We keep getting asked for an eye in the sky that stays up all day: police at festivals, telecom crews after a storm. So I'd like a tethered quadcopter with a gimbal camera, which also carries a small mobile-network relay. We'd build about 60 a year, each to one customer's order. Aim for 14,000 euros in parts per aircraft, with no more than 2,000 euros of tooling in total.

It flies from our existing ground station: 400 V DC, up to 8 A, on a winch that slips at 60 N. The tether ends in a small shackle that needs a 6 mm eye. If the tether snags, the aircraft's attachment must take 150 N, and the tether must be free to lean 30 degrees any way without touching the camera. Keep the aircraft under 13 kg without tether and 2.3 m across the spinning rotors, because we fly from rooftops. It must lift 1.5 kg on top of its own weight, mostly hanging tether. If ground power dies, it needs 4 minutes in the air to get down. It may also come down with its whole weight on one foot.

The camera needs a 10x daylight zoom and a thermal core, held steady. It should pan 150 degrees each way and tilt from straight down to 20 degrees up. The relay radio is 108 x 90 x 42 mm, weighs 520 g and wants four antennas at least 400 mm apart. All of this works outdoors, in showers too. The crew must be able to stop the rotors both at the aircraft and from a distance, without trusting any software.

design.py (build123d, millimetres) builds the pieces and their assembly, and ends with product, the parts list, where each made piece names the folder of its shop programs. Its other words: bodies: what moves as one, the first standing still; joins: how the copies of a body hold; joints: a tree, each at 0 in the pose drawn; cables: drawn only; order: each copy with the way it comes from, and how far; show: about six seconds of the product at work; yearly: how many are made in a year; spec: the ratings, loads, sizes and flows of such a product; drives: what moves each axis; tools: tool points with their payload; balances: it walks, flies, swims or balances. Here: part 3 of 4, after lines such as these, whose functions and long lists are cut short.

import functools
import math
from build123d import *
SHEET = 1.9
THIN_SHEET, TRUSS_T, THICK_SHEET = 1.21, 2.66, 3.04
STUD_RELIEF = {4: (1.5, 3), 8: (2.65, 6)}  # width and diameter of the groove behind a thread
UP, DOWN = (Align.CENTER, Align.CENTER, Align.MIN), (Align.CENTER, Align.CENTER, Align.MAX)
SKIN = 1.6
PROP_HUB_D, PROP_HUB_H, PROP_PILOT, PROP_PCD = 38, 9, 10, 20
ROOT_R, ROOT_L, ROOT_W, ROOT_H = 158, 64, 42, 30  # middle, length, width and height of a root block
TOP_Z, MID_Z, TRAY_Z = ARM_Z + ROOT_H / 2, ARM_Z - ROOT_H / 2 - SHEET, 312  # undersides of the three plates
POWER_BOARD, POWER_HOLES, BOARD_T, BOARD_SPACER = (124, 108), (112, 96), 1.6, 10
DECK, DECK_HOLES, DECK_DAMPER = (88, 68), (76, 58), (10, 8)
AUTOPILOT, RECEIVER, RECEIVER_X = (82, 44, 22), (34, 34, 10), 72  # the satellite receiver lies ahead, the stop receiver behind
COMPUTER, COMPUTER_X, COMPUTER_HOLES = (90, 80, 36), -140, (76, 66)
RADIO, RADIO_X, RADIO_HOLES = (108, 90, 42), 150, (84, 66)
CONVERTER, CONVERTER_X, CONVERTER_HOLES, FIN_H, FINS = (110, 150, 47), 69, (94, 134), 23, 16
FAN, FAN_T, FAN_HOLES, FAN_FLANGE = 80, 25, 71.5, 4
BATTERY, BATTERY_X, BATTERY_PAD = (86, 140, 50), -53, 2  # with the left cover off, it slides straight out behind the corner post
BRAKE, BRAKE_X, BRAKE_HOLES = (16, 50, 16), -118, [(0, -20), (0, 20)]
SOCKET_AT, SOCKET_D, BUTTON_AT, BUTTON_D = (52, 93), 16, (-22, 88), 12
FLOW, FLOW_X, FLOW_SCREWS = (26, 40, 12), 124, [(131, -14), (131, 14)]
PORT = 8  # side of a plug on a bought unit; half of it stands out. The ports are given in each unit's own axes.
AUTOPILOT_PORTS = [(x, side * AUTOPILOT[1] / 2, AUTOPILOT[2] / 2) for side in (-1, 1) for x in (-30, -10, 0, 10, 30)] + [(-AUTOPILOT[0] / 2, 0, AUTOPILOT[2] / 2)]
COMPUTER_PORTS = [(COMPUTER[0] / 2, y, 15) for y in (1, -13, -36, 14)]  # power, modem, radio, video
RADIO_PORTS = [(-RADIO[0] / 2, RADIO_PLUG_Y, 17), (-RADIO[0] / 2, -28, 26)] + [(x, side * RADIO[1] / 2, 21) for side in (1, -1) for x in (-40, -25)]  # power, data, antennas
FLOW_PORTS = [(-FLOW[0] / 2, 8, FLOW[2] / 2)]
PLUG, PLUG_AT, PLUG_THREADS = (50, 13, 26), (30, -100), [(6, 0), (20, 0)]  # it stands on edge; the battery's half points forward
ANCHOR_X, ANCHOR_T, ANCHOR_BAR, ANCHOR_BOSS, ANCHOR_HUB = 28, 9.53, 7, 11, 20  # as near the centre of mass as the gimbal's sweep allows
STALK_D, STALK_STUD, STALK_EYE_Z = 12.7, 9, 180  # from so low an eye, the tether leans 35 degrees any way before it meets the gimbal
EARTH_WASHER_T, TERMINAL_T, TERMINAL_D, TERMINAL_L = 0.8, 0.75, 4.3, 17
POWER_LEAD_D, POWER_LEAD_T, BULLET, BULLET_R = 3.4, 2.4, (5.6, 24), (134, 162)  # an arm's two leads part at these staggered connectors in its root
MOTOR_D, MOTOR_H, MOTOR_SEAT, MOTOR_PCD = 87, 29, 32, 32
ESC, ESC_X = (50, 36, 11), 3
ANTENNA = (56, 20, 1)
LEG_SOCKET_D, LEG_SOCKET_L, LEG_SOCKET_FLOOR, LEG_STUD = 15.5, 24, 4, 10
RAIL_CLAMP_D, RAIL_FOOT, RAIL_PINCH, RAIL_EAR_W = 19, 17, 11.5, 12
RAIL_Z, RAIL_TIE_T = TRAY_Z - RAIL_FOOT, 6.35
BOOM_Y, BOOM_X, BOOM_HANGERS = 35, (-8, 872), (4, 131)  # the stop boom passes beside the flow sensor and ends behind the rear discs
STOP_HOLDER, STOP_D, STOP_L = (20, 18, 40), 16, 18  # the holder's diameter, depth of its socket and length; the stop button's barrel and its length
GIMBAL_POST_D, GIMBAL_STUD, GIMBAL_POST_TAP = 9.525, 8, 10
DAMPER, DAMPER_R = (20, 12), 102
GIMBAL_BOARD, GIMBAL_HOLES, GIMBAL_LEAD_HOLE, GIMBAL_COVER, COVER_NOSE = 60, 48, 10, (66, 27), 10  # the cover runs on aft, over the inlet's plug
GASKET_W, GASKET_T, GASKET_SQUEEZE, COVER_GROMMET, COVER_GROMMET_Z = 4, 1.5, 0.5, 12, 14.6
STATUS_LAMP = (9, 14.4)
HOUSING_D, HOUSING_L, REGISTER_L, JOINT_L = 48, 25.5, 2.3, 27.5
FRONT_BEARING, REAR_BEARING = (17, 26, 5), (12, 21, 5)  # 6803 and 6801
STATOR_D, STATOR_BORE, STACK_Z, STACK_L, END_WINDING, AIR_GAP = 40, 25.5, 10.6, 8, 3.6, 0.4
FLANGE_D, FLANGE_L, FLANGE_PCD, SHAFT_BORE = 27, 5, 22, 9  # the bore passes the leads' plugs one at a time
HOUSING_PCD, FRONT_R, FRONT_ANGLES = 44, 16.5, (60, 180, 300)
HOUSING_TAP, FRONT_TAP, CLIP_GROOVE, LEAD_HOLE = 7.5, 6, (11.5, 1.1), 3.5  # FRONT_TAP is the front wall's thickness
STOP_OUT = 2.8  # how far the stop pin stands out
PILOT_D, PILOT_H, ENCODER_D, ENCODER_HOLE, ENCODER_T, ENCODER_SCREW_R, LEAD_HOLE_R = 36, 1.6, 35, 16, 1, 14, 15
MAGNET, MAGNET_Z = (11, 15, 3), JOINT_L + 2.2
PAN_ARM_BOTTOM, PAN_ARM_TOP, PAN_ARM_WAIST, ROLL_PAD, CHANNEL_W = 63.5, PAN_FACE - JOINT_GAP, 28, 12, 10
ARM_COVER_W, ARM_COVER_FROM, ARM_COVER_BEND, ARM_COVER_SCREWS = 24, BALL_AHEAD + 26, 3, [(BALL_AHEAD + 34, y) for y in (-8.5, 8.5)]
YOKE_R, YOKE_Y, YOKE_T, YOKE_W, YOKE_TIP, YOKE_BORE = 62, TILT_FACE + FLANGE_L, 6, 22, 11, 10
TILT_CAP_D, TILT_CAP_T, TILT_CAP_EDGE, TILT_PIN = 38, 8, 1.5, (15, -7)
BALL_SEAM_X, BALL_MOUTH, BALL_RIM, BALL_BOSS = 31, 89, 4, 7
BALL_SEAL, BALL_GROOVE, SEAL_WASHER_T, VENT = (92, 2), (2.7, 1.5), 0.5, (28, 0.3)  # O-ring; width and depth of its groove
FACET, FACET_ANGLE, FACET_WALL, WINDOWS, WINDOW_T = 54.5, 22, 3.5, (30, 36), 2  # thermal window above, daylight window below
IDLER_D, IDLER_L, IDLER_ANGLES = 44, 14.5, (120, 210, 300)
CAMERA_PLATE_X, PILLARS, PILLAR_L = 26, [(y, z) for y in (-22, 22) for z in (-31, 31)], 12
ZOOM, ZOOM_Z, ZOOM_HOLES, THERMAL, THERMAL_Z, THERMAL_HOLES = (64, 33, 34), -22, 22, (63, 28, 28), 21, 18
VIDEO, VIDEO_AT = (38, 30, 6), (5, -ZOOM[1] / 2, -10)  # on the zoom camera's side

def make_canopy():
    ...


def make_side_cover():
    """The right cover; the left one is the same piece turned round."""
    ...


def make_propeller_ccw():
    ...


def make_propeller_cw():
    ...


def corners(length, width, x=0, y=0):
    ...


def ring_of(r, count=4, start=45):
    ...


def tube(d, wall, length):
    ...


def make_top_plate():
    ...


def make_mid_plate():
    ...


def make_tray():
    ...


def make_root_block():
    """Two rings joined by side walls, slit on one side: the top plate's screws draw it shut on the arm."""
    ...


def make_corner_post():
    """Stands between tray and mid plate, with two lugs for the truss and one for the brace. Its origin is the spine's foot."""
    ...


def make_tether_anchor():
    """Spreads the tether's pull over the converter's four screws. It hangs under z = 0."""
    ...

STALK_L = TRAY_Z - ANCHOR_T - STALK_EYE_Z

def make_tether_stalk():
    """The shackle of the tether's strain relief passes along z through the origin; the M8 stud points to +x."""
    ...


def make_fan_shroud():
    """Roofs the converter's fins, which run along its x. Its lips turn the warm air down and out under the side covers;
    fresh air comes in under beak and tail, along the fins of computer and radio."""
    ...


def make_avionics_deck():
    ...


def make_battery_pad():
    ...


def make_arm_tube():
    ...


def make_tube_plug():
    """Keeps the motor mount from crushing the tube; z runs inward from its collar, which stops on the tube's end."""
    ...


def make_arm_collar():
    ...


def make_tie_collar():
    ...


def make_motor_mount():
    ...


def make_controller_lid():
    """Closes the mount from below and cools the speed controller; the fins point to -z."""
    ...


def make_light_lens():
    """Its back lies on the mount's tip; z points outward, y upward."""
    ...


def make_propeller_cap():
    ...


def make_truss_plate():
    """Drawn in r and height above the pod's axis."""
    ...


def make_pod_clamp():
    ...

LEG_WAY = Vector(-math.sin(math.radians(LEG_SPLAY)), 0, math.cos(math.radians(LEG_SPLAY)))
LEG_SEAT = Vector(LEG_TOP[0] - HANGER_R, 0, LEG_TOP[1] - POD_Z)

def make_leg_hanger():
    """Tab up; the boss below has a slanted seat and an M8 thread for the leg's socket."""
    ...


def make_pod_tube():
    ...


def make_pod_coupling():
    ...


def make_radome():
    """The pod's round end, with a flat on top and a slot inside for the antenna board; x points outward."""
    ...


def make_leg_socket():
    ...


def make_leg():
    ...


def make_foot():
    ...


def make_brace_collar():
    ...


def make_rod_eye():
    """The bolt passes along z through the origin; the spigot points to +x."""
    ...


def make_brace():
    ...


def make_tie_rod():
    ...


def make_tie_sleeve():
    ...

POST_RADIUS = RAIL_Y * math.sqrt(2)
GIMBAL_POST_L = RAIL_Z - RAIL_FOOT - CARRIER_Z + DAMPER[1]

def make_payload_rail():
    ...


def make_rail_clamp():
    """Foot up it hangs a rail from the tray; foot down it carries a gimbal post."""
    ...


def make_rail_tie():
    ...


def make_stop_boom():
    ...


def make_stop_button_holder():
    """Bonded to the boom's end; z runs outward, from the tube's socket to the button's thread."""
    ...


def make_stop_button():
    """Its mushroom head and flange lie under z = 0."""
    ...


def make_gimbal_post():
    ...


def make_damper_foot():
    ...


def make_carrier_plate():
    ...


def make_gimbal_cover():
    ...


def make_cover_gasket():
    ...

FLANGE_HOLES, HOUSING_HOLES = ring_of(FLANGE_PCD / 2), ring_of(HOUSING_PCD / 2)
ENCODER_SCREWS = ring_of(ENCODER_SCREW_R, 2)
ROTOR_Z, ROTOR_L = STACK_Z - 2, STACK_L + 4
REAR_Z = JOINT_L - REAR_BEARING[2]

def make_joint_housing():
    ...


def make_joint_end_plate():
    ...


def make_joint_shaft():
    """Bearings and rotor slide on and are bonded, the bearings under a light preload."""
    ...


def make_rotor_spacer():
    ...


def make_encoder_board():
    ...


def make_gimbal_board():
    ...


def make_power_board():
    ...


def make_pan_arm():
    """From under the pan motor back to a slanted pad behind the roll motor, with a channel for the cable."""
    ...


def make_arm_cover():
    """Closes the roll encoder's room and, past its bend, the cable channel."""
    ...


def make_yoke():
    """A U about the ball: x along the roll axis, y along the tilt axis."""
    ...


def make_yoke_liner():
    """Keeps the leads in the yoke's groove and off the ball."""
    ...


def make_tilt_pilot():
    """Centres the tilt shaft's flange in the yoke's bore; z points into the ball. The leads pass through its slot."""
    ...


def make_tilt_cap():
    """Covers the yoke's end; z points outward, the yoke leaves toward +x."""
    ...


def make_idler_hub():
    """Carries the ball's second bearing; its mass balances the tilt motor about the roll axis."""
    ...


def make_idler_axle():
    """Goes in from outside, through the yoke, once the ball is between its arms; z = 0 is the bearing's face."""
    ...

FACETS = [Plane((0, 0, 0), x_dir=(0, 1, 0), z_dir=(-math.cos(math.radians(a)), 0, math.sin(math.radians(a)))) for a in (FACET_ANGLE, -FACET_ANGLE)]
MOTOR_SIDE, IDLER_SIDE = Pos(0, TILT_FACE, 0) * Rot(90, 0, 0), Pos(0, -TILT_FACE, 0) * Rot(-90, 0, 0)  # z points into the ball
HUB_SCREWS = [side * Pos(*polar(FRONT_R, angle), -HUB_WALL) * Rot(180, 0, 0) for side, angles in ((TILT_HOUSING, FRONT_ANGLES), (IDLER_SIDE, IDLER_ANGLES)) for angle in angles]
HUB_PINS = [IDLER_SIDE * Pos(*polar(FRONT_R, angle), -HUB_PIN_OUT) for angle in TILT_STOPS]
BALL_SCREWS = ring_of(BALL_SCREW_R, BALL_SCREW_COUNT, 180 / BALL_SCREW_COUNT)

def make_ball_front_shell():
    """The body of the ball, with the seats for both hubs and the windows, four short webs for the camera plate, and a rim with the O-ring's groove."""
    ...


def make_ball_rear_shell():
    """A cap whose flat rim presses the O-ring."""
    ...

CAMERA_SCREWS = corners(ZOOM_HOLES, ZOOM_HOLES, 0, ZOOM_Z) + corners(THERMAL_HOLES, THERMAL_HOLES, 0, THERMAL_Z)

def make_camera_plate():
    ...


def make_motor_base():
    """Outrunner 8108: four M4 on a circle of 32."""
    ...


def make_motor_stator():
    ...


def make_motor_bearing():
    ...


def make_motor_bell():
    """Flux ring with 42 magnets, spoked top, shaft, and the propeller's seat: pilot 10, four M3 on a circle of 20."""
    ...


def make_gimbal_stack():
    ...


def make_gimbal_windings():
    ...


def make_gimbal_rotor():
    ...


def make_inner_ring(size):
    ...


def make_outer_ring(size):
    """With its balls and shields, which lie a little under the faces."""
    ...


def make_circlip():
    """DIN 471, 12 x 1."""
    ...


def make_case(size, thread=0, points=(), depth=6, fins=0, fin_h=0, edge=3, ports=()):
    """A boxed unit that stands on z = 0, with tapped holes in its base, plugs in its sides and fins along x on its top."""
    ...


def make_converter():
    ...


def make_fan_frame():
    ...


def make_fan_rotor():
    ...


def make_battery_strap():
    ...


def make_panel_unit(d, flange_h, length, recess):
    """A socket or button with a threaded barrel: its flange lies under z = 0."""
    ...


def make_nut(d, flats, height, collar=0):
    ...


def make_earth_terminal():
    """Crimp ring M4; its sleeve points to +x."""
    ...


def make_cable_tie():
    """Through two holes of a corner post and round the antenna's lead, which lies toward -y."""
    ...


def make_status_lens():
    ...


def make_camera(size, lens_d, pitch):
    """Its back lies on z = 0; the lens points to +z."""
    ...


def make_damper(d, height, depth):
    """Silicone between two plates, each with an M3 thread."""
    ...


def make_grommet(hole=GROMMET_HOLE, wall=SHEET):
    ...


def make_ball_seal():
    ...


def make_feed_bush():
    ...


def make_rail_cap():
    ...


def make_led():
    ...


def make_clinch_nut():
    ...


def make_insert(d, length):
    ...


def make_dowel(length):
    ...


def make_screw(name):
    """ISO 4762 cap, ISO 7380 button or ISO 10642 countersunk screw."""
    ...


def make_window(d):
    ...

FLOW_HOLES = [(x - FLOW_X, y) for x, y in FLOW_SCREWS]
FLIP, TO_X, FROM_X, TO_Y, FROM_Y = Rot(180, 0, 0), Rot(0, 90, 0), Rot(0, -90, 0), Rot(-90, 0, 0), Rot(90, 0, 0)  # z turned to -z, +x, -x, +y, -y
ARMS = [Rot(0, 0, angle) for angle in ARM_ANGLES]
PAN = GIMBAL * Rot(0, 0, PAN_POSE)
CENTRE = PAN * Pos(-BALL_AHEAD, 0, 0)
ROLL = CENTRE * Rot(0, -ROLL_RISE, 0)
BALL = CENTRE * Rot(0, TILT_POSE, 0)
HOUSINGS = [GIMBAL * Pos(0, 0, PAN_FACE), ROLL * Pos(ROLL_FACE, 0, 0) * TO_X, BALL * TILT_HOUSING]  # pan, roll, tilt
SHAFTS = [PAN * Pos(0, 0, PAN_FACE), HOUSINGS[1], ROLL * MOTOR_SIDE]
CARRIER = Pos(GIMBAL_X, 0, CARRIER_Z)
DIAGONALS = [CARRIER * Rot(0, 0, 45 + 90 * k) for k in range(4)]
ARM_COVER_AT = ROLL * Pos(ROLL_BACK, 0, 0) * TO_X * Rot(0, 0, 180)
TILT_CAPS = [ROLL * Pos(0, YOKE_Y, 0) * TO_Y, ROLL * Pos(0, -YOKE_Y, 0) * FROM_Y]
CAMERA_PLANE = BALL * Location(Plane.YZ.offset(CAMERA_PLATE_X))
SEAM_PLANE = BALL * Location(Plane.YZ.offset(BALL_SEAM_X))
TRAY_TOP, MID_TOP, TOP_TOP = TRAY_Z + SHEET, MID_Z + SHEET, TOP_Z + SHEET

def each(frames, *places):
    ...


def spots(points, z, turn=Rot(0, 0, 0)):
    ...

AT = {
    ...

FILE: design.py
    "Stop boom": [Pos(BOOM_X[0], BOOM_Y, RAIL_Z) * TO_X], "Stop button holder": [Pos(BOOM_X[1] - STOP_HOLDER[1], BOOM_Y, RAIL_Z) * TO_X],
    "Stop button": [Pos(BOOM_X[1] - STOP_HOLDER[1] + STOP_HOLDER[2], BOOM_Y, RAIL_Z) * FROM_X],
    "Gimbal post": each(DIAGONALS, Pos(POST_RADIUS, 0, GIMBAL_POST_L - DAMPER[1])), "Damper foot": each(DIAGONALS, Pos(POST_RADIUS, 0, -DAMPER[1])),
    "Damper foot screw, thread lock": each(DIAGONALS, Pos(POST_RADIUS, 0, -DAMPER[1] - THICK_SHEET) * FLIP),
    "Gimbal damper": each(DIAGONALS, Pos(DAMPER_R, 0, -DAMPER[1])),
    "Damper top screw, thread lock": each(DIAGONALS, Pos(DAMPER_R, 0, SHEET)), "Damper base screw, thread lock": each(DIAGONALS, Pos(DAMPER_R, 0, -DAMPER[1] - THICK_SHEET) * FLIP),
    "Carrier plate": [CARRIER], "Gimbal board": [CARRIER * Pos(0, 0, SHEET + BOARD_SPACER)], "Gimbal cover": [CARRIER * Pos(0, 0, SHEET)],
    "Status lens": [CARRIER * Pos(*STATUS_LAMP, SHEET + GIMBAL_COVER[1])],
    "Cover gasket": [CARRIER * Pos(0, 0, SHEET)], "Cover grommet": [CARRIER * Pos(GIMBAL_COVER[0] / 2 + COVER_NOSE - SKIN, 0, SHEET + COVER_GROMMET_Z) * TO_X],
    "Gimbal cover screw": each([CARRIER], *spots(corners(GIMBAL_HOLES, GIMBAL_HOLES), SHEET + BOARD_SPACER + BOARD_T + 2.4)),

    "Joint housing": HOUSINGS, "Joint end plate": HOUSINGS, "Joint shaft": SHAFTS, "Rotor spacer": each(SHAFTS, Pos(0, 0, FRONT_BEARING[2])),
    "Gimbal motor stator": each(HOUSINGS, Pos(0, 0, STACK_Z)), "Gimbal motor windings": each(HOUSINGS, Pos(0, 0, STACK_Z)), "Gimbal motor rotor": each(SHAFTS, Pos(0, 0, ROTOR_Z)),
    "Front bearing outer ring": HOUSINGS, "Front bearing inner ring": SHAFTS,
    "Rear bearing outer ring": each(HOUSINGS, Pos(0, 0, REAR_Z)) + [BALL * IDLER_SIDE], "Rear bearing inner ring": each(SHAFTS, Pos(0, 0, REAR_Z)) + [ROLL * IDLER_SIDE],
    "Lead sleeve": each(HOUSINGS, Pos(-LEAD_HOLE_R, 0, HOUSING_L - REGISTER_L)),
    "Shaft circlip": each(SHAFTS, Pos(0, 0, JOINT_L)), "Encoder magnet": each(SHAFTS, Pos(0, 0, MAGNET_Z)),
    "Encoder board": each(HOUSINGS, Pos(0, 0, JOINT_L + PILOT_H)), "Encoder screw, thread lock": each(HOUSINGS, *spots(ENCODER_SCREWS, JOINT_L + PILOT_H + ENCODER_T)),
    "Stop pin": each(HOUSINGS[:2], Pos(FRONT_R, 0, -STOP_OUT)), "Tilt stop pin": [ROLL * Pos(TILT_PIN[0], 0.5 - YOKE_Y - YOKE_T, TILT_PIN[1]) * TO_Y],
    "Pan housing screw, thread lock": each(HOUSINGS[:1], *spots(HOUSING_HOLES, JOINT_L + SHEET)),
    "Roll housing screw, thread lock": each([ARM_COVER_AT], *spots(HOUSING_HOLES, THIN_SHEET)),
    "Tilt housing screw, thread lock": each(HOUSINGS[2:], *spots(HOUSING_HOLES, JOINT_L)),
    "Pan arm": [CENTRE], "Pan flange screw, thread lock": each([PAN], *spots(FLANGE_HOLES, PAN_ARM_BOTTOM, FLIP)),
    "Arm cover": [ARM_COVER_AT], "Arm cover screw, thread lock": each([CENTRE], *spots(ARM_COVER_SCREWS, PAN_ARM_TOP + THIN_SHEET)),
    "Yoke": [ROLL], "Yoke liner": [ROLL], "Tilt pilot": [ROLL * MOTOR_SIDE * Pos(0, 0, -FLANGE_L - YOKE_T)], "Roll flange screw, thread lock": [ROLL * Pos(YOKE_R, y, z) * FROM_X for y, z in FLANGE_HOLES],
    "Tilt cap": TILT_CAPS, "Tilt cap screw, thread lock": each(TILT_CAPS[:1], *spots(FLANGE_HOLES, TILT_CAP_T)),
    "Idler cap screw, thread lock": each(TILT_CAPS[1:], *spots(FLANGE_HOLES, TILT_CAP_T)), "Ball vent": [BALL * IDLER_SIDE * Pos(0, 0, IDLER_L)],
    "Idler hub": [BALL * IDLER_SIDE], "Hub stop pin": each([BALL], *HUB_PINS), "Idler axle": [ROLL * IDLER_SIDE], "Hub screw, thread lock": each([BALL], *HUB_SCREWS),
    "Ball front shell": [BALL], "Ball rear shell": [BALL], "Ball insert": each([CAMERA_PLANE], *spots(PILLARS, 0)) + each([SEAM_PLANE], *spots(BALL_SCREWS, 0)),
    "Ball seal": [SEAM_PLANE * Pos(0, 0, BALL_SEAL[1] / 2 - BALL_GROOVE[1])], "Ball screw washer": each([SEAM_PLANE], *spots(BALL_SCREWS, BALL_RIM)),
    "Ball screw": each([SEAM_PLANE], *spots(BALL_SCREWS, BALL_RIM + SEAL_WASHER_T)), "Camera plate screw": each([CAMERA_PLANE], *spots(PILLARS, SHEET)),
    "Thermal window": [BALL * Location(FACETS[0].offset(FACET - WINDOW_T - 0.3))], "Daylight window": [BALL * Location(FACETS[1].offset(FACET - WINDOW_T - 0.3))],
    "Camera plate": [CAMERA_PLANE], "Camera screw, thread lock": each([CAMERA_PLANE], *spots(CAMERA_SCREWS, SHEET)),
    "Zoom camera": [CAMERA_PLANE * Pos(0, ZOOM_Z, 0) * FLIP], "Thermal camera": [CAMERA_PLANE * Pos(0, THERMAL_Z, 0) * FLIP],
    "Inertial unit": [CAMERA_PLANE * Pos(0, ZOOM_Z, SHEET)], "Video board": [BALL * Pos(*VIDEO_AT) * FROM_Y],
}

# Screws go in with medium thread lock, or carry a nylon patch where they are undone in service or lie in plastic.
SCREWS = {
    "ISO4762 M2x5": ["Encoder screw, thread lock", "Arm cover screw, thread lock", "Camera screw, thread lock"],
    "ISO4762 M2x6": ["Hub screw, thread lock", "Camera plate screw"],
    "ISO4762 M2x8": ["Tilt housing screw, thread lock", "Ball screw"],
    "ISO4762 M2x10": ["Pan housing screw, thread lock"],
    "ISO4762 M2x20": ["Roll housing screw, thread lock"],
    "ISO10642 M2x6": ["Roll flange screw, thread lock", "Idler cap screw, thread lock"],
    "ISO10642 M2x8": ["Pan flange screw, thread lock"],
    "ISO10642 M2x12": ["Tilt cap screw, thread lock"],
    "ISO7380 M3x5": ["Deck screw, thread lock"],
    "ISO7380 M3x6": ["Plug screw, thread lock", "Spacer screw, thread lock", "Board screw, thread lock", "Equipment screw, thread lock", "Lid screw, thread lock", "Cover screw", "Damper top screw, thread lock"],
    "ISO7380 M3x8": ["Standoff screw, thread lock", "Canopy screw", "Damper base screw, thread lock", "Gimbal cover screw"],
    "ISO7380 M3x10": ["Mount locating screw, thread lock"],
    "ISO7380 M3x12": ["Rail pinch screw, thread lock"],
    "ISO7380 M3x20": ["Truss bolt"],
    "ISO4762 M3x18": ["Propeller screw, thread lock"],
    "ISO7380 M4x8": ["Root base screw, thread lock", "Arm locating screw, thread lock"],
    "ISO7380 M4x10": ["Post top screw, thread lock", "Post foot screw, thread lock", "Motor screw, thread lock", "Tie screw, thread lock",
                      "Rail hanger screw, thread lock", "Damper foot screw, thread lock", "Earth screw"],
    "ISO4762 M4x14": ["Mount pinch screw, thread lock"],
    "ISO7380 M4x20": ["Brace bolt", "Anchor screw, thread lock"],
    "ISO7380 M4x25": ["Root clamp screw, thread lock"],
    "ISO4762 M4x30": ["Fan screw, thread lock"],
}
SCREW_SIZE = {name: size for size, names in SCREWS.items() for name in names}


def laid(name, piece=None):
    """The copies of a piece in their places; a screw is found by its name."""
    piece = piece or make_screw(SCREW_SIZE[name])
    return [place * piece for place in AT[name]]


if __name__ == "__main__":
    assembly = Compound(children=[
        *laid("Top plate", make_top_plate()),  # Top plate
        *laid("Mid plate", make_mid_plate()),  # Mid plate
        *laid("Tray", make_tray()),  # Tray
        *laid("Root block", make_root_block()),  # Root block
        *laid("Root base screw, thread lock"),  # Root base screw, thread lock
        *laid("Root clamp screw, thread lock"),  # Root clamp screw, thread lock
        *laid("Arm locating screw, thread lock"),  # Arm locating screw, thread lock
        *laid("Corner post", make_corner_post()),  # Corner post
        *laid("Post top screw, thread lock"),  # Post top screw, thread lock
        *laid("Post foot screw, thread lock"),  # Post foot screw, thread lock
        *laid("Frame standoff", tube(6, 1.5, ROOT_H)),  # Frame standoff
        *laid("Standoff screw, thread lock"),  # Standoff screw, thread lock
        *laid("Grommet", make_grommet()),  # Grommet
        *laid("Clinch nut", make_clinch_nut()),  # Clinch nut
        *laid("Canopy", make_canopy()),  # Canopy
        *laid("Canopy screw"),  # Canopy screw
        *laid("Side cover", make_side_cover()),  # Side cover
        *laid("Cover insert", make_insert(3, 5)),  # Cover insert
        *laid("Cover screw"),  # Cover screw
        *laid("Power board", make_power_board()),  # Power board
        *laid("Board spacer", tube(6, 1.5, BOARD_SPACER)),  # Board spacer
        *laid("Spacer screw, thread lock"),  # Spacer screw, thread lock
        *laid("Board screw, thread lock"),  # Board screw, thread lock
        *laid("Deck damper", make_damper(*DECK_DAMPER, 3.6)),  # Deck damper
        *laid("Avionics deck", make_avionics_deck()),  # Avionics deck
        *laid("Deck screw, thread lock"),  # Deck screw, thread lock
        *laid("Flight controller", make_case(AUTOPILOT, ports=AUTOPILOT_PORTS)),  # Flight controller
        *laid("Satellite receiver", make_case(RECEIVER)),  # Satellite receiver
        *laid("Stop receiver", make_case(RECEIVER)),  # Stop receiver
        *laid("Mission computer", make_case(COMPUTER, 3, corners(*COMPUTER_HOLES), 6, 12, 12, ports=COMPUTER_PORTS)),  # Mission computer
        *laid("Relay radio", make_case(RADIO, 3, corners(*RADIO_HOLES), 6, 14, 10, ports=RADIO_PORTS)),  # Relay radio
        *laid("Equipment screw, thread lock"),  # Equipment screw, thread lock
        *laid("Flow sensor", make_case(FLOW, 3, FLOW_HOLES, ports=FLOW_PORTS)),  # Flow sensor
        *laid("Battery connector", make_case(PLUG, 3, PLUG_THREADS)),  # Battery connector
        *laid("Brake resistor", make_case(BRAKE, 3, BRAKE_HOLES)),  # Brake resistor
        *laid("Tether converter", make_converter()),  # Tether converter
        *laid("Fan shroud", make_fan_shroud()),  # Fan shroud
        *laid("Fan frame", make_fan_frame()),  # Fan frame
        *laid("Fan rotor", make_fan_rotor()),  # Fan rotor
        *laid("Fan screw, thread lock"),  # Fan screw, thread lock
        *laid("Battery pad", make_battery_pad()),  # Battery pad
        *laid("Reserve battery", make_case(BATTERY, edge=5)),  # Reserve battery
        *laid("Battery strap", make_battery_strap()),  # Battery strap
        *laid("Tether socket", make_panel_unit(SOCKET_D, 9, 14, 7)),  # Tether socket
        *laid("Tether socket nut", make_nut(SOCKET_D, 19, 3)),  # Tether socket nut
        *laid("Arming button", make_panel_unit(BUTTON_D, 2, 18, 0.3)),  # Arming button
        *laid("Arming button nut", make_nut(BUTTON_D, 14, 2)),  # Arming button nut
        *laid("Tether anchor", make_tether_anchor()),  # Tether anchor
        *laid("Tether stalk", make_tether_stalk()),  # Tether stalk
        *laid("Anchor screw, thread lock"),  # Anchor screw, thread lock
        *laid("Earth screw"),  # Earth screw
        *laid("Earth washer", tube(8, 1.85, EARTH_WASHER_T)),  # Earth washer
        *laid("Earth terminal", make_earth_terminal()),  # Earth terminal
        *laid("Earth nut", make_nut(4, 7, 3.2, 1.8)),  # Earth nut
        *laid("Arm tube", make_arm_tube()),  # Arm tube
        *laid("Bullet connector", tube(BULLET[0], (BULLET[0] - POWER_LEAD_D) / 2, BULLET[1])),  # Bullet connector
        *laid("Tube plug", make_tube_plug()),  # Tube plug
        *laid("Plug screw, thread lock"),  # Plug screw, thread lock

        *laid("Arm collar", make_arm_collar()),  # Arm collar
        *laid("Tie collar", make_tie_collar()),  # Tie collar
        *laid("Motor mount", make_motor_mount()),  # Motor mount
        *laid("Mount pinch screw, thread lock"),  # Mount pinch screw, thread lock
        *laid("Mount locating screw, thread lock"),  # Mount locating screw, thread lock
        *laid("Controller lid", make_controller_lid()),  # Controller lid
        *laid("Speed controller", make_case(ESC, edge=6)),  # Speed controller
        *laid("Lid screw, thread lock"),  # Lid screw, thread lock
        *laid("Feed bush", make_feed_bush()),  # Feed bush
        *laid("Light lens", make_light_lens()),  # Light lens
        *laid("Navigation lamp", make_led()),  # Navigation lamp
        *laid("Motor base", make_motor_base()),  # Motor base
        *laid("Motor stator", make_motor_stator()),  # Motor stator
        *laid("Motor bearing", make_motor_bearing()),  # Motor bearing
        *laid("Motor bell", make_motor_bell()),  # Motor bell
        *laid("Motor screw, thread lock"),  # Motor screw, thread lock
        *laid("Clockwise propeller", make_propeller_cw()),  # Clockwise propeller
        *laid("Anticlockwise propeller", make_propeller_ccw()),  # Anticlockwise propeller
        *laid("Propeller cap", make_propeller_cap()),  # Propeller cap
        *laid("Propeller screw, thread lock"),  # Propeller screw, thread lock
        *laid("Truss plate", make_truss_plate()),  # Truss plate
        *laid("Truss bolt"),  # Truss bolt
        *laid("Truss nut", make_nut(3, 5.5, 2.4, 1.6)),  # Truss nut
        *laid("Pod tube", make_pod_tube()),  # Pod tube
        *laid("Pod clamp", make_pod_clamp()),  # Pod clamp
        *laid("Leg hanger", make_leg_hanger()),  # Leg hanger
        *laid("Pod coupling", make_pod_coupling()),  # Pod coupling
        *laid("Radome", make_radome()),  # Radome
        *laid("Antenna", make_case(ANTENNA)),  # Antenna
        *laid("Cable tie", make_cable_tie()),  # Cable tie
        *laid("Leg socket", make_leg_socket()),  # Leg socket
        *laid("Leg", make_leg()),  # Leg
        *laid("Foot", make_foot()),  # Foot
        *laid("Brace collar", make_brace_collar()),  # Brace collar
        *laid("Brace", make_brace()),  # Brace
        *laid("Rod eye", make_rod_eye()),  # Rod eye
        *laid("Brace bolt"),  # Brace bolt
        *laid("Brace nut", make_nut(4, 7, 3.2, 1.8)),  # Brace nut
        *laid("Tie rod", make_tie_rod()),  # Tie rod
        *laid("Tie sleeve", make_tie_sleeve()),  # Tie sleeve
        *laid("Tie screw, thread lock"),  # Tie screw, thread lock
        *laid("Payload rail", make_payload_rail()),  # Payload rail
        *laid("Rail clamp", make_rail_clamp()),  # Rail clamp
        *laid("Rail pinch screw, thread lock"),  # Rail pinch screw, thread lock
        *laid("Rail hanger screw, thread lock"),  # Rail hanger screw, thread lock
        *laid("Rail cap", make_rail_cap()),  # Rail cap
        *laid("Rail tie", make_rail_tie()),  # Rail tie
        *laid("Stop boom", make_stop_boom()),  # Stop boom
        *laid("Stop button holder", make_stop_button_holder()),  # Stop button holder
        *laid("Stop button", make_stop_button()),  # Stop button
        *laid("Gimbal post", make_gimbal_post()),  # Gimbal post
        *laid("Damper foot", make_damper_foot()),  # Damper foot
        *laid("Damper foot screw, thread lock"),  # Damper foot screw, thread lock
        *laid("Gimbal damper", make_damper(*DAMPER, 5.5)),  # Gimbal damper
        *laid("Damper top screw, thread lock"),  # Damper top screw, thread lock
        *laid("Damper base screw, thread lock"),  # Damper base screw, thread lock
        *laid("Carrier plate", make_carrier_plate()),  # Carrier plate
        *laid("Gimbal board", make_gimbal_board()),  # Gimbal board
        *laid("Gimbal cover", make_gimbal_cover()),  # Gimbal cover
        *laid("Cover gasket", make_cover_gasket()),  # Cover gasket
        *laid("Cover grommet", make_grommet(COVER_GROMMET, SKIN)),  # Cover grommet
        *laid("Status lens", make_status_lens()),  # Status lens
        *laid("Gimbal cover screw"),  # Gimbal cover screw
        *laid("Joint housing", make_joint_housing()),  # Joint housing
        *laid("Joint end plate", make_joint_end_plate()),  # Joint end plate
        *laid("Joint shaft", make_joint_shaft()),  # Joint shaft
        *laid("Rotor spacer", make_rotor_spacer()),  # Rotor spacer
        *laid("Gimbal motor stator", make_gimbal_stack()),  # Gimbal motor stator
        *laid("Gimbal motor windings", make_gimbal_windings()),  # Gimbal motor windings
        *laid("Gimbal motor rotor", make_gimbal_rotor()),  # Gimbal motor rotor
        *laid("Front bearing outer ring", make_outer_ring(FRONT_BEARING)),  # Front bearing outer ring
        *laid("Front bearing inner ring", make_inner_ring(FRONT_BEARING)),  # Front bearing inner ring
        *laid("Rear bearing outer ring", make_outer_ring(REAR_BEARING)),  # Rear bearing outer ring
        *laid("Rear bearing inner ring", make_inner_ring(REAR_BEARING)),  # Rear bearing inner ring
        *laid("Lead sleeve", tube(LEAD_HOLE + 0.3, 0.5, 6.5)),  # Lead sleeve
        *laid("Shaft circlip", make_circlip()),  # Shaft circlip
        *laid("Encoder magnet", tube(MAGNET[1], (MAGNET[1] - MAGNET[0]) / 2, MAGNET[2])),  # Encoder magnet
        *laid("Encoder board", make_encoder_board()),  # Encoder board
        *laid("Encoder screw, thread lock"),  # Encoder screw, thread lock
        *laid("Stop pin", make_dowel(8)),  # Stop pin
        *laid("Tilt stop pin", make_dowel(8)),  # Tilt stop pin
        *laid("Pan housing screw, thread lock"),  # Pan housing screw, thread lock
        *laid("Roll housing screw, thread lock"),  # Roll housing screw, thread lock
        *laid("Tilt housing screw, thread lock"),  # Tilt housing screw, thread lock
        *laid("Pan arm", make_pan_arm()),  # Pan arm
        *laid("Pan flange screw, thread lock"),  # Pan flange screw, thread lock
        *laid("Arm cover", make_arm_cover()),  # Arm cover
        *laid("Arm cover screw, thread lock"),  # Arm cover screw, thread lock
        *laid("Yoke", make_yoke()),  # Yoke
        *laid("Yoke liner", make_yoke_liner()),  # Yoke liner
        *laid("Tilt pilot", make_tilt_pilot()),  # Tilt pilot
        *laid("Roll flange screw, thread lock"),  # Roll flange screw, thread lock
        *laid("Tilt cap", make_tilt_cap()),  # Tilt cap
        *laid("Tilt cap screw, thread lock"),  # Tilt cap screw, thread lock
        *laid("Idler cap screw, thread lock"),  # Idler cap screw, thread lock
        *laid("Idler hub", make_idler_hub()),  # Idler hub
        *laid("Hub stop pin", make_dowel(10)),  # Hub stop pin
        *laid("Idler axle", make_idler_axle()),  # Idler axle
        *laid("Hub screw, thread lock"),  # Hub screw, thread lock
        *laid("Ball front shell", make_ball_front_shell()),  # Ball front shell
        *laid("Ball rear shell", make_ball_rear_shell()),  # Ball rear shell
        *laid("Ball insert", make_insert(2, 4)),  # Ball insert
        *laid("Ball seal", make_ball_seal()),  # Ball seal
        *laid("Ball vent", Cylinder(VENT[0] / 2, VENT[1], align=UP)),  # Ball vent
        *laid("Ball screw washer", tube(5, 1.4, SEAL_WASHER_T)),  # Ball screw washer
        *laid("Ball screw"),  # Ball screw
        *laid("Thermal window", make_window(WINDOWS[0])),  # Thermal window
        *laid("Daylight window", make_window(WINDOWS[1])),  # Daylight window
        *laid("Camera plate", make_camera_plate()),  # Camera plate
        *laid("Camera plate screw"),  # Camera plate screw
        *laid("Camera screw, thread lock"),  # Camera screw, thread lock
        *laid("Zoom camera", make_camera(ZOOM, 29, ZOOM_HOLES)),  # Zoom camera
        *laid("Thermal camera", make_camera(THERMAL, 25, THERMAL_HOLES)),  # Thermal camera
        *laid("Inertial unit", make_case((16, 16, 4), edge=1)),  # Inertial unit
        *laid("Video board", make_case(VIDEO, edge=2)),  # Video board
    ])


def n(name, *numbers):
    """Names of a piece's copies: these numbers, or all."""
    return [f"{name}-{k}" for k in numbers or range(1, len(AT[name]) + 1)]


def of(name, k, parts=4):
    """The copies that belong to the k-th of the arms (or of so many parts)."""
    count = len(AT[name]) // parts
    return n(name, *range(k * count + 1, (k + 1) * count + 1))


def put(copies, way=(0, 0, 1), travel=25, frame=None):
    """A step. The way is taken in the first copy's own axes, or in the frame given."""
    if frame is None:
        name, _, number = copies[0].rpartition("-")
        frame = AT[name][int(number) - 1]
    return {"put": copies, "from": heading(frame, way), "travel": travel}


def point(frame, at=(0, 0, 0)):
    return [round(v, 3) for v in (frame * Pos(*at)).position]


def heading(frame, way):
    return [round(v, 5) for v in ((frame * Pos(*way)).position - frame.position).normalized()]


def group(name, steps, way, travel, frame=Pos(0, 0, 0)):
    return [{"group": name, "steps": steps}, put(["@" + name], way, travel, frame)]


def one_by_one(copies, way=(0, 0, 1), travel=25):
    return [put([copy], way, travel) for copy in copies]


def tapped(d, points, depth, z=0):
    return [{"male": False, "d": d, "pitch": {2: 0.4, 3: 0.5, 4: 0.7, 8: 1.25, 12: 1, 16: 1}[d], "from": [x, y, z], "to": [x, y, z + depth]} for x, y in points]


def stud(d, start, end):
    return [{**tapped(d, [(0, 0)], end - start, start)[0], "male": True}]


def made(name, material, finish, **more):
    return {name: {"folder": name.lower().replace(" ", "_"), "material": material, "finish": finish, **more}}


def bought(name, what, material, finish, grams, **more):
    return {name: {"bought": what, "material": material, "finish": finish, "grams": grams, **more}}


ALLOY, BLACK, BRIGHT = "aluminium 6061-T6", "black anodised", "aluminium"
MOTOR = "brushless outrunner motor 8108, 100 KV, 36 slots 42 poles, 50 V 32 A, 2.4 N m peak, sensorless"
GIMBAL_MOTOR = "frameless torque motor 40 x 8, bore 17, 0.1 N m, 12 V gimbal winding of 11 ohm"
COOLING_FAN = "axial fan with brushless motor, ribbed frame 80 x 80 x 25, 12 V 2.2 W, 64 m3/h"
SOCKET, BUTTON = "tether panel socket 16 mm, 4 poles with earth, 500 V 10 A, potted leads", "latching arming switch, sealed, barrel M12 x 1, 60 V"
PIECES = {}
for name in ("Top plate", "Mid plate", "Tray", "Avionics deck", "Root block", "Corner post", "Pod clamp", "Pod coupling", "Brace collar", "Rod eye", "Propeller cap",
             "Damper foot", "Carrier plate", "Joint housing", "Joint end plate", "Pan arm", "Yoke", "Tilt cap", "Camera plate"):
    PIECES |= made(name, ALLOY, BLACK)
for name in ("Tube plug", "Arm collar", "Tie collar", "Motor mount", "Controller lid", "Payload rail", "Rail tie", "Joint shaft", "Rotor spacer", "Idler axle", "Tilt pilot", "Tie sleeve"):
    PIECES |= made(name, ALLOY, BRIGHT)
for name in ("Radome", "Gimbal cover", "Ball front shell", "Ball rear shell", "Yoke liner"):
    PIECES |= made(name, "PA12", "black paint")
for name in ("Power board", "Gimbal board", "Encoder board"):
    PIECES |= made(name, "FR4", "green")
for name, size, fibre, grams in (("Arm tube", "25.4 x 20.4, cut to length and cross-drilled", "high-modulus, 190 GPa along", 141), ("Pod tube", "28.6 x 26.6, cut to length", "standard modulus", 23),
                                 ("Leg", "12.7 x 9.7, cut to length", "standard modulus", 27), ("Brace", "8 x 6, cut to length", "standard modulus", 10),
                                 ("Tie rod", "8 x 6, cut to length", "standard modulus", 10), ("Stop boom", "12.7 x 9.7, cut to length", "standard modulus", 71)):
    PIECES |= bought(name, f"roll-wrapped carbon fibre tube {size}, {fibre}", "carbon fibre", "black plastic", grams)
for entry in (
    made("Canopy", "PA12", "silver paint"), made("Side cover", "PA12", "silver paint"), made("Light lens", "PETG", "clear"),
    made("Foot", "rubber EPDM", "black rubber"), made("Battery pad", "rubber EPDM", "black rubber"), made("Cover gasket", "foam", "black rubber"),
    made("Truss plate", "aluminium 7075-T6", BLACK), made("Arm cover", "aluminium 5052-H32", BLACK), made("Idler hub", "stainless steel 303", "stainless steel"),
    made("Fan shroud", "aluminium 5052-H32", BLACK), made("Tether anchor", ALLOY, BLACK, threads=tapped(8, [(ANCHOR_X, 0)], -ANCHOR_T)),
    made("Tether stalk", "aluminium 7075-T6", BLACK, threads=[{"male": True, "d": 8, "pitch": 1.25, "from": [STALK_L + STUD_RELIEF[8][0], 0, 0], "to": [STALK_L + STALK_STUD, 0, 0]}]),
    made("Leg hanger", ALLOY, BLACK, threads=[{"male": False, "d": 8, "pitch": 1.25, "from": list(LEG_SEAT), "to": list(LEG_SEAT + LEG_WAY * 11)}]),
    made("Leg socket", "aluminium 7075-T6", BLACK, threads=stud(8, STUD_RELIEF[8][0], LEG_STUD)),
    made("Stop button holder", ALLOY, BLACK, threads=tapped(16, [(0, 0)], -12, STOP_HOLDER[2])),
    bought("Stop button", "latching stop button, sealed, mushroom head 28, barrel M16 x 1, contact opened directly by the head, 60 V", "plastic", "red plastic", 20, threads=stud(16, 0, 9)),
    made("Rail clamp", ALLOY, BRIGHT, threads=tapped(4, [(0, 0)], -10, RAIL_FOOT)), made("Gimbal post", ALLOY, BRIGHT, threads=stud(4, 1.5, GIMBAL_STUD)),
    bought("Motor base", MOTOR, "aluminium 7075", BLACK, 45, threads=tapped(4, ring_of(MOTOR_PCD / 2), 7.5)),
    bought("Motor stator", MOTOR, "copper on silicon steel", "copper", 120), bought("Motor bearing", MOTOR, "bearing steel", "steel", 7),
    bought("Motor bell", MOTOR, "aluminium and steel", BLACK, 96, threads=tapped(3, ring_of(PROP_PCD / 2), -7, MOTOR_SEAT)),
    bought("Clockwise propeller", "carbon propeller 28 x 9.2 inch, clockwise", "carbon fibre on foam", "#4a4a4c plastic", 90),
    bought("Anticlockwise propeller", "carbon propeller 28 x 9.2 inch, anticlockwise", "carbon fibre on foam", "#4a4a4c plastic", 90),
    bought("Speed controller", "brushless speed controller 60 A, 12S, with lamp output", "potted circuit board", "black plastic", 62),
    bought("Tether converter", "DC converter 400 V to 50 V, 3000 W peak, output limited to 60 A, with heat sink, fuse, earth terminal and tether modem", "aluminium", "plain aluminium", 1150,
           threads=tapped(4, corners(*CONVERTER_HOLES), 9) + tapped(4, corners(FAN_HOLES, FAN_HOLES), -9, CONVERTER[2])),
    bought("Fan frame", COOLING_FAN, "pbt, glass-filled", "black plastic", 45), bought("Fan rotor", COOLING_FAN, "pbt, glass-filled", "dark grey plastic", 35),
    bought("Reserve battery", "lithium polymer battery 12S, 44.4 V, 4 Ah, 45 C, with 200 A protection and balancing board and thermistor", "lithium polymer cells", "#22306e plastic", 1250),
    bought("Battery strap", "hook and loop strap 20 x 330", "fabric", "black fabric", 7, flexible=True),
    bought("Battery connector", "battery connector pair, anti-spark, 2 poles and 4 signal pins, panel mount, 70 A, 150 A peak", "PA6", "black plastic", 34, threads=tapped(3, PLUG_THREADS, 6)),
    bought("Bullet connector", "bullet connector pair 4 mm, 60 A, in heat-shrink sleeves", "brass, gold plated", "black plastic", 2.5),
    bought("Brake resistor", "wirewound resistor 2.2 ohm 50 W, aluminium housed, 2500 J pulse", "aluminium and ceramic", "plain aluminium", 30, threads=tapped(3, BRAKE_HOLES, 6)),
    bought("Stop receiver", "remote stop receiver 868 MHz with latching relay contact, 12 V 0.5 W, and its hand-held stop button", "plastic", "black plastic", 20),
    bought("Flight controller", "flight controller 5 V 3 W, three inertial units, barometer", "aluminium and plastic", "orange plastic", 75),
    bought("Satellite receiver", "satellite receiver with compass, 5 V 0.5 W", "plastic", "black plastic", 25),
    bought("Mission computer", "mission computer with data link, 12 V 20 W", "aluminium", BLACK, 290, threads=tapped(3, corners(*COMPUTER_HOLES), 6)),
    bought("Relay radio", "LTE relay radio, four antenna ports, 48 V 45 W", "aluminium", "grey paint", 520, threads=tapped(3, corners(*RADIO_HOLES), 6)),
    bought("Antenna", "LTE antenna board 56 x 20, 50 ohm", "FR4", "green", 3),
    bought("Flow sensor", "optical flow camera and rangefinder, 5 V 0.6 W", "plastic", "black plastic", 16, threads=tapped(3, FLOW_HOLES, 6)),
    bought("Tether socket", SOCKET, "brass, nickel plated", "nickel", 16, threads=stud(16, 0, 9)),
    bought("Tether socket nut", SOCKET, "brass, nickel plated", "nickel", 3, threads=tapped(16, [(0, 0)], 3)),
    bought("Arming button", BUTTON, "stainless steel", "stainless steel", 7, threads=stud(12, 0, 9)),
    bought("Arming button nut", BUTTON, "stainless steel", "stainless steel", 1, threads=tapped(12, [(0, 0)], 2)),
    bought("Earth terminal", "crimp ring terminal M4, insulated, for 0.5 to 1.5 mm2", "copper, tinned", "red plastic", 0.6),
    bought("Earth washer", "serrated lock washer DIN 6798 A 4.3, stainless A2", "stainless steel", "stainless steel", 0.15),
    bought("Cable tie", "cable tie 2.5 x 100", "PA66", "black plastic", 0.3, flexible=True), bought("Status lens", "clear lens dome 7 x 2, self-adhesive", "polyurethane", "clear", 0.07),
    bought("Frame standoff", "aluminium round spacer M3 x 30, threaded, outside 6", "aluminium", "red anodised", 1.8, threads=tapped(3, [(0, 0)], ROOT_H)),
    bought("Board spacer", "aluminium round spacer M3 x 10, threaded, outside 6", "aluminium", "plain aluminium", 0.6, threads=tapped(3, [(0, 0)], BOARD_SPACER)),
    bought("Grommet", "rubber grommet for a 16 mm hole, 16 x 12, 2 mm panel", "rubber EPDM", "black rubber", 1.2, flexible=True),
    bought("Cover grommet", "rubber grommet with membrane for a 12 mm hole, 12 x 8, 1.5 mm panel", "rubber EPDM", "black rubber", 0.8, flexible=True),
    bought("Ball vent", "self-adhesive waterproof membrane vent, 28 across", "coated polyester", "white plastic", 0.2),
    bought("Ball screw washer", "sealing washer 2.2 x 5 x 0.5, nylon", "PA66", "black plastic", 0.01),
    bought("Feed bush", "rubber cable bush for a 13 mm hole, bore 11", "rubber EPDM", "black rubber", 0.3),
    bought("Lead sleeve", "silicone cable sleeve 3.8 x 0.5, 6.5 long", "silicone", "black rubber", 0.03),
    bought("Rail cap", "rubber end plug for 12.7 mm tube", "rubber EPDM", "black rubber", 0.6),
    bought("Deck damper", "silicone vibration damper 10 x 8, two tapped holes M3", "silicone on steel plates", "black rubber", 2,
           threads=tapped(3, [(0, 0)], 3.6) + tapped(3, [(0, 0)], -3.6, DECK_DAMPER[1])),
    bought("Gimbal damper", "silicone vibration damper 20 x 12, two tapped holes M3", "silicone on steel plates", "black rubber", 7,
           threads=tapped(3, [(0, 0)], 5.5) + tapped(3, [(0, 0)], -5.5, DAMPER[1])),
    bought("Gimbal motor stator", GIMBAL_MOTOR, "laminated silicon steel with copper in its slots", "steel", 29.5), bought("Gimbal motor windings", GIMBAL_MOTOR, "copper", "copper", 30),
    bought("Gimbal motor rotor", GIMBAL_MOTOR, "steel ring with neodymium magnets", "nickel", 22.4),
    *[bought(name, f"hardened dowel pin 2 m6 x {length}, steel, ISO 8734", "hardened steel, 60 HRC", "steel", 0.025 * length)
      for name, length in (("Stop pin", 8), ("Tilt stop pin", 8), ("Hub stop pin", 10))],
    bought("Shaft circlip", "shaft circlip DIN 471 12 x 1, groove 11.5 x 1.1", "spring steel", "blackened spring steel", 0.5, flexible=True),
    bought("Encoder magnet", "ring magnet 15 x 11 x 3, magnetised across, neodymium", "neodymium", "nickel", 1.8),
    bought("Zoom camera", "block camera, 10 x zoom, 1080p, 12 V 3 W", "aluminium and glass", "black plastic", 120, threads=tapped(2, corners(ZOOM_HOLES, ZOOM_HOLES), 5)),
    bought("Thermal camera", "thermal camera core 640 x 512, 19 mm lens, 5 V 1.2 W", "aluminium and germanium", "black plastic", 85, threads=tapped(2, corners(THERMAL_HOLES, THERMAL_HOLES), 5)),
    bought("Inertial unit", "inertial sensor module, six axes, 3.3 V", "FR4", "green", 2),
    bought("Video board", "video encoder module, two camera inputs with their supplies, one coaxial link for video and control, 12 V 3 W", "FR4 under an aluminium cover", "plain aluminium", 14),
    bought("Thermal window", "germanium window 30 x 2", "glass", "#23262e glass", 7.5),
    bought("Daylight window", "coated glass window 36 x 2", "glass", "clear", 5),
    {name: {"bought": size, "finish": "stainless steel"} for name, size in SCREW_SIZE.items()},
    {name: {"bought": size} for name, size in (
        ("Truss nut", "ISO10511 M3"), ("Brace nut", "ISO10511 M4"), ("Earth nut", "ISO10511 M4"), ("Clinch nut", "CLINCH M3"),
        ("Cover insert", "INSERT M3x5"), ("Ball insert", "INSERT M2x4"), ("Navigation lamp", "LED 5"), ("Ball seal", "ORING 92x2"),
        ("Front bearing outer ring", "BEARING 6803"), ("Front bearing inner ring", "BEARING 6803"), ("Rear bearing outer ring", "BEARING 6801"), ("Rear bearing inner ring", "BEARING 6801"))},
):
    PIECES |= entry

ROTOR_NAMES = ["front left rotor", "rear left rotor", "rear right rotor", "front right rotor"]
PROPELLERS = ["Clockwise propeller-1", "Anticlockwise propeller-1", "Clockwise propeller-2", "Anticlockwise propeller-2"]


def housing_side(k):
    """What stands still with the housing of gimbal joint k."""
    names = ("Joint housing", "Joint end plate", "Gimbal motor stator", "Gimbal motor windings", "Front bearing outer ring", "Rear bearing outer ring", "Lead sleeve", "Encoder board")
    return [f"{name}-{k + 1}" for name in names] + of("Encoder screw, thread lock", k, 3)


def shaft_side(k):
    return [f"{name}-{k + 1}" for name in ("Joint shaft", "Rotor spacer", "Gimbal motor rotor", "Front bearing inner ring", "Rear bearing inner ring", "Shaft circlip", "Encoder magnet")]


def every(*names):
    return [copy for name in names for copy in n(name)]


BODIES = {
    "frame": ["Mid plate-1"],
    **{name: [PROPELLERS[k], *of("Motor bell", k), *of("Propeller cap", k), *of("Propeller screw, thread lock", k)] for k, name in enumerate(ROTOR_NAMES)},
    "fan rotor": ["Fan rotor-1"],
    "pan link": [*every("Pan arm", "Pan flange screw, thread lock", "Arm cover", "Arm cover screw, thread lock", "Roll housing screw, thread lock"), *shaft_side(0), *housing_side(1), "Stop pin-2"],
    "roll link": [*every("Yoke", "Roll flange screw, thread lock", "Tilt cap", "Tilt cap screw, thread lock", "Idler cap screw, thread lock", "Idler axle", "Tilt stop pin",
                        "Yoke liner", "Tilt pilot"),
                  *shaft_side(1), *shaft_side(2), "Rear bearing inner ring-4"],
    "ball": [*every("Ball front shell", "Ball rear shell", "Ball insert", "Ball screw", "Thermal window", "Daylight window", "Camera plate", "Camera screw, thread lock", "Zoom camera",
                    "Thermal camera", "Inertial unit", "Video board", "Camera plate screw", "Ball seal", "Ball screw washer", "Ball vent",
                    "Idler hub", "Hub stop pin", "Hub screw, thread lock", "Tilt housing screw, thread lock"), *housing_side(2), "Rear bearing outer ring-4"],
}

# Glue is epoxy on tubes, retaining compound on bearings and motors, sealant on lenses and windows, and foam or thermal tape under boxed units
JOINS = [[f"{a}-{k}", f"{b}-{k}", how] for k in (1, 2, 3, 4) for a, b, how in (
    ("Arm tube", "Root block", "clamp"), ("Arm collar", "Arm tube", "clamp"), ("Tie collar", "Arm tube", "clamp"), ("Motor mount", "Arm tube", "clamp"), ("Tube plug", "Arm tube", "glue"),
    ("Feed bush", "Motor mount", "press"), ("Speed controller", "Controller lid", "glue"), ("Light lens", "Motor mount", "glue"), ("Navigation lamp", "Motor mount", "glue"),
    ("Pod clamp", "Pod tube", "clamp"), ("Leg hanger", "Pod tube", "clamp"), ("Pod coupling", "Pod tube", "glue"), ("Radome", "Pod coupling", "glue"), ("Antenna", "Radome", "glue"),
    ("Leg", "Leg socket", "glue"), ("Foot", "Leg", "glue"), ("Brace collar", "Leg", "clamp"), ("Cable tie", "Corner post", "tie"))]
JOINS += [[f"{a}-{k}", f"{b}-{k}", how] for k in (1, 2, 3) for a, b, how in (
    ("Gimbal motor stator", "Joint housing", "glue"), ("Gimbal motor rotor", "Joint shaft", "glue"), ("Rotor spacer", "Joint shaft", "glue"), ("Encoder magnet", "Joint shaft", "glue"),
    ("Front bearing outer ring", "Joint housing", "glue"), ("Front bearing inner ring", "Joint shaft", "glue"), ("Rear bearing outer ring", "Joint end plate", "glue"),
    ("Rear bearing inner ring", "Joint shaft", "glue"), ("Shaft circlip", "Joint shaft", "snap"), ("Lead sleeve", "Joint end plate", "press"))]
JOINS += [[eye, (n("Brace") + n("Tie rod"))[k // 2], "glue"] for k, eye in enumerate(n("Rod eye"))]
JOINS += [[clamp, f"Payload rail-{k // 4 + 1}", "clamp"] for k, clamp in enumerate(n("Rail clamp")[:8])] + [["Rail tie-1", rail, "glue"] for rail in n("Payload rail")]
JOINS += [[clamp, "Stop boom-1", "clamp"] for clamp in n("Rail clamp", 9, 10)] + [["Stop button holder-1", "Stop boom-1", "glue"]]
JOINS += [[cap, f"Payload rail-{k // 2 + 1}", "press"] for k, cap in enumerate(n("Rail cap"))]
JOINS += [[nut, "Top plate-1", "press"] for nut in n("Clinch nut")] + [[insert, "Ball front shell-1", "press"] for insert in n("Ball insert")]
JOINS += [[insert, f"Side cover-{k // 2 + 1}", "press"] for k, insert in enumerate(n("Cover insert"))]
JOINS += [[grommet, "Tray-1" if grommet == n("Grommet")[-1] else "Mid plate-1", "snap"] for grommet in n("Grommet")]
JOINS += [[strap, "Reserve battery-1", "tie"] for strap in n("Battery strap")]  # closed by hook and loop
JOINS += [["Flight controller-1", "Avionics deck-1", "glue"], ["Satellite receiver-1", "Top plate-1", "glue"], ["Battery pad-1", "Tray-1", "glue"], ["Inertial unit-1", "Camera plate-1", "glue"],
          ["Thermal window-1", "Ball front shell-1", "glue"], ["Daylight window-1", "Ball front shell-1", "glue"],
          ["Stop pin-1", "Joint housing-1", "press"], ["Stop pin-2", "Joint housing-2", "press"],
          ["Tilt stop pin-1", "Yoke-1", "press"], ["Rear bearing outer ring-4", "Idler hub-1", "glue"], ["Idler axle-1", "Yoke-1", "glue"],
          ["Tilt pilot-1", "Yoke-1", "glue"], ["Yoke liner-1", "Yoke-1", "glue"], ["Video board-1", "Zoom camera-1", "glue"], ["Ball vent-1", "Idler hub-1", "glue"],
          ["Stop receiver-1", "Top plate-1", "glue"], ["Cover gasket-1", "Carrier plate-1", "glue"], ["Cover grommet-1", "Gimbal cover-1", "snap"],
          *[[sleeve, rod, "glue"] for sleeve, rod in zip(n("Tie sleeve"), n("Tie rod"))], ["Status lens-1", "Gimbal cover-1", "glue"], *[[pin, "Idler hub-1", "press"] for pin in n("Hub stop pin")]]

BACK, OUT, IN = (0, 0, -1), (1, 0, 0), (-1, 0, 0)


def arm_steps(k):
    mount = [put(of("Motor mount", k)), put(of("Navigation lamp", k), BACK, 12), put(of("Light lens", k)),
             {"put": of("Feed bush", k), "path": [[8 * v for v in heading(ARMS[k], OUT)], [0, 0, -25]]},
             put([*of("Motor base", k), *of("Motor stator", k), *of("Motor bearing", k), *of("Motor bell", k)]), put(of("Motor screw, thread lock", k)),
             *group(f"controller {k + 1}", [put(of("Controller lid", k)), put(of("Speed controller", k))], BACK, 30), put(of("Lid screw, thread lock", k))]
    screws = of("Plug screw, thread lock", k)
    steps = [put(of("Arm tube", k)), put(of("Bullet connector", k), BACK, 70), put(of("Tube plug", k), BACK, 60), put(screws[:2]), put(screws[2:]), put(of("Arm collar", k), IN, 210, ARMS[k]), put(of("Tie collar", k), IN, 140, ARMS[k]),
             *group(f"motor unit {k + 1}", mount, OUT, 30, ARMS[k]), put(of("Mount locating screw, thread lock", k)), put(of("Mount pinch screw, thread lock", k))]
    return [*group(f"arm {k + 1}", steps, OUT, 80, ARMS[k]), put(of("Arm locating screw, thread lock", k))]


def rod_steps(rod, k):
    eyes = n("Rod eye", 2 * k + 1, 2 * k + 2)
    return [put([rod]), *([put(n("Tie sleeve", k - 3), travel=160)] if k > 3 else []), *one_by_one(eyes, IN)]


def leg_steps(k):
    plates, bolts, nuts = of("Truss plate", k), of("Truss bolt", k), of("Truss nut", k)
    pod = [put(of("Pod tube", k)), put(of("Leg hanger", k), OUT, 45), put(of("Pod clamp", k), IN, 45), put(of("Pod coupling", k)),
           *group(f"antenna {k + 1}", [put(of("Radome", k)), put(of("Antenna", k), IN, 70)], OUT, 20, ARMS[k]),
           put(of("Leg socket", k), BACK), put(of("Leg", k), BACK), put(of("Brace collar", k), OUT, 110), put(of("Foot", k), BACK, 35)]
    return [put(plates, BACK, 70, ARMS[k]), put(bolts[:4]), put(nuts[:4]), *group(f"pod and leg {k + 1}", pod, BACK, 40), put(bolts[4:]), put(nuts[4:]),
            *group(f"brace {k + 1}", rod_steps(f"Brace-{k + 1}", k), (0, 1, 0), 20, ARMS[k]), put(of("Brace bolt", k)), put(of("Brace nut", k))]


def rail_steps(k):
    clamps, level = n("Rail clamp")[4 * k:4 * k + 4], Pos(0, 0, 0)
    return group(f"rail {k + 1}", [put(of("Payload rail", k, 2)), put(clamps[:1], IN, 80, level), put(clamps[1:2], IN, 50, level), put(clamps[2:3], OUT, 60, level),
                                   put(clamps[3:], OUT, 30, level)], BACK, 30)


def joint_steps(k):
    one = lambda *names: [f"{name}-{k + 1}" for name in names]
    return [put(one("Joint housing")), *([put(one("Stop pin"), BACK)] if k < 2 else []), put(one("Front bearing outer ring", "Front bearing inner ring"), BACK),
            put(one("Joint shaft"), BACK, 40), put(one("Rotor spacer"), travel=35), put(one("Gimbal motor stator", "Gimbal motor windings", "Gimbal motor rotor"), travel=35),
            put(one("Joint end plate")), put(one("Lead sleeve")), put(one("Rear bearing outer ring", "Rear bearing inner ring")), put(one("Shaft circlip")), put(one("Encoder magnet")),
            put(one("Encoder board")), put(of("Encoder screw, thread lock", k, 3))]


def sideways_in(name, side):
    """Into the ball from behind, then sideways onto its hub."""
    return {"put": ["@" + name], "path": [[22 * v for v in heading(BALL, (0, -side, 0))], [90 * v for v in heading(BALL, OUT)]]}


BALL_STEPS = [put(n("Ball front shell")), put(n("Ball insert")), put(n("Thermal window")), put(n("Daylight window")),
              {"group": "tilt joint", "steps": [*joint_steps(2), put(n("Tilt housing screw, thread lock"))]}, sideways_in("tilt joint", 1), put(of("Hub screw, thread lock", 0, 2)),
              {"group": "idler", "steps": [put(n("Idler hub")), put(n("Hub stop pin"), BACK), put(["Rear bearing outer ring-4", "Rear bearing inner ring-4"], BACK), put(n("Ball vent"))]},
              sideways_in("idler", -1), put(of("Hub screw, thread lock", 1, 2)),
              *group("cameras", [put(n("Camera plate")), put(every("Zoom camera", "Thermal camera")), put(n("Camera screw, thread lock")), put(n("Inertial unit")), put(n("Video board"))],
                     OUT, 90, BALL),
              put(n("Camera plate screw")), put(n("Ball seal")), put(n("Ball rear shell"), OUT, 30), put(n("Ball screw washer")), put(n("Ball screw"))]
# The gimbal is built from the ball outward. Each group's leads, with their plugs on, are drawn through the next shaft and laid in the open channel before that is closed.
# The idler hub's screws are tightened last, beside the yoke, when the axle has centred the hub on the tilt motor's axis.
ROLL_STEPS = [put(n("Yoke")), *group("roll joint", joint_steps(1), OUT, 20, ROLL), put(n("Roll flange screw, thread lock")), put(n("Yoke liner"), IN),
              *group("ball", BALL_STEPS, IN, 90, ROLL), put(n("Tilt pilot"), BACK), put(n("Idler axle"), BACK), put(n("Tilt stop pin"), BACK), *one_by_one(n("Tilt cap")),
              put(n("Tilt cap screw, thread lock")), put(n("Idler cap screw, thread lock"))]
CARRIER_STEPS = [put(n("Carrier plate")), put(n("Board spacer", 5, 6, 7, 8)), put(n("Spacer screw, thread lock", 5, 6, 7, 8)), put(n("Gimbal damper"), BACK),
                 put(n("Damper top screw, thread lock")), put(n("Cover gasket"))]
GIMBAL_STEPS = [put(n("Pan arm")), *group("pan joint", joint_steps(0), (0, 0, 1), 30), put(n("Pan flange screw, thread lock")),
                *group("roll group", ROLL_STEPS, IN, 20, ROLL), put(n("Arm cover"), OUT, 25, ROLL), put(n("Roll housing screw, thread lock")), put(n("Arm cover screw, thread lock")),
                *group("carrier", CARRIER_STEPS, (0, 0, 1), 30), put(n("Pan housing screw, thread lock")), put(n("Gimbal board")),
                *group("gimbal cover", [put(n("Gimbal cover")), put(n("Cover grommet")), put(n("Status lens"))], (0, 0, 1), 30), put(n("Gimbal cover screw"))]
TRAY_STEPS = [put(n("Tray")), put(n("Grommet")[-1:]), put(n("Earth screw")), put(n("Earth washer")), *one_by_one(n("Earth terminal")), put(n("Earth nut")),
              put(every("Tether socket", "Arming button"), BACK), put(every("Tether socket nut", "Arming button nut")),
              put(n("Flow sensor")), put(n("Equipment screw, thread lock", 9, 10)), put(n("Brake resistor")), put(n("Equipment screw, thread lock", 11, 12)),
              put(n("Tether converter")), put(n("Tether anchor"), BACK), put(n("Anchor screw, thread lock")),
              put(n("Fan shroud")), put(every("Fan frame", "Fan rotor")), put(n("Fan screw, thread lock"), travel=40),
              *rail_steps(0), *rail_steps(1), put(n("Rail clamp", 9, 10), BACK), put(n("Rail hanger screw, thread lock")), put(n("Rail tie"), BACK), *one_by_one(n("Rail cap")), put(n("Gimbal post"), BACK), put(n("Battery pad"))]
# Clamps stay loose on their tubes until the holes of tray, truss or gimbal have placed them.
ORDER = [
    put(n("Mid plate")), put(n("Grommet")[:-1]), put(n("Corner post"), BACK), put(n("Post top screw, thread lock")), put(n("Root block")), put(n("Root base screw, thread lock")),
    put(n("Frame standoff")), put(n("Standoff screw, thread lock")[:8]), put(n("Board spacer", 1, 2, 3, 4), BACK), put(n("Spacer screw, thread lock", 1, 2, 3, 4)),
    put(n("Deck damper")), put(n("Deck screw, thread lock")[:4]), put(n("Power board")), put(n("Board screw, thread lock")),
    put(every("Mission computer", "Relay radio")), put(n("Equipment screw, thread lock")[:8]), put(n("Avionics deck")), put(n("Deck screw, thread lock")[4:]), put(n("Flight controller")),
    *group("tray", TRAY_STEPS, BACK, 90), put(n("Post foot screw, thread lock")), put(n("Battery connector"), (0, -1, 0), 40), put(n("Equipment screw, thread lock", 13, 14)),
    *[step for k in range(4) for step in arm_steps(k)],
    *group("top plate", [put(n("Top plate")), put(n("Clinch nut")), put(every("Satellite receiver", "Stop receiver"))], (0, 0, 1), 30),
    put(n("Root clamp screw, thread lock"), travel=35), put(n("Standoff screw, thread lock")[8:]),
    *[step for k in range(4) for step in leg_steps(k)], {"put": n("Cable tie"), "in_place": "threaded"},
    *group("gimbal", GIMBAL_STEPS, BACK, 50), put(n("Damper foot"), BACK), put(n("Damper foot screw, thread lock")), put(n("Damper base screw, thread lock")),
    *[put(n("Rail pinch screw, thread lock")[4 * k:4 * k + 4]) for k in range(2)],
    *group("stop boom", [put(n("Stop boom")), put(n("Stop button holder")), put(n("Stop button"), BACK)], OUT, 160), put(n("Rail pinch screw, thread lock", 9, 10)),
    put(n("Tether stalk"), IN),
    put(n("Reserve battery"), (0, -1, 0), 220), {"put": n("Battery strap"), "in_place": "threaded"},
    *[step for k in range(2) for step in group(f"side cover {k + 1}", [put(of("Side cover", k, 2)), put(of("Cover insert", k, 2))], (0, 1 - 2 * k, 0), 50)], put(n("Cover screw")),
    *[step for k in range(2) for step in group(f"tie rod {k + 1}", rod_steps(f"Tie rod-{k + 1}", k + 4), (0, 0, 1), 30)], put(n("Tie screw, thread lock")),
    put(n("Canopy"), travel=150), put(n("Canopy screw")), put(PROPELLERS), put(n("Propeller cap")), put(n("Propeller screw, thread lock")),
]


def cable(d, colour, *corners):
    """Straight runs between corners, each bent at a little over three diameters. A corner is a point of the frame, or (body, point)."""
    bodies, points = zip(*[(c[0], Vector(c[1])) if isinstance(tuple(c)[0], str) else ("frame", Vector(c)) for c in corners])
    ways = [(b - a).normalized() for a, b in zip(points, points[1:])]
    through = [(bodies[0], points[0], ways[0])]
    for body, corner, before, after in zip(bodies[1:], points[1:], ways, ways[1:]):
        back = d * max(3.1 * math.tan(math.radians(before.get_angle(after)) / 2), 1)
        through += [(body, corner - before * back, before), (body, corner + after * back, after)]
    through.append((bodies[-1], points[-1], ways[-1]))
    return {"d": d, "finish": f"{colour} plastic", "through": [[body, [round(v, 2) for v in at], [round(v, 3) for v in way]] for body, at, way in through]}


def on(frame, *points):
    return [Vector(point(frame, at)) for at in points]


def port(name, at, way, run):
    """The mouth of a unit's plug, and a corner this far in front of it."""
    mouth = Vector(point(AT[name][0], at)) + Vector(way) * PORT / 2
    return [mouth, mouth + Vector(way) * run]


BOARD_FACE = MID_Z - BOARD_SPACER - BOARD_T  # the power board's parts hang under it
XT_Y, XT_Z, SMALL_Z, UNDER_PLATE = POWER_BOARD[1] / 2 + 6.4, BOARD_FACE - 5.1, BOARD_FACE - 3.5, MID_Z - 8
AUTOPILOT_Z = MID_TOP + DECK_DAMPER[1] + SHEET + AUTOPILOT[2] / 2
POLES = ((1, "red"), (-1, "black"))
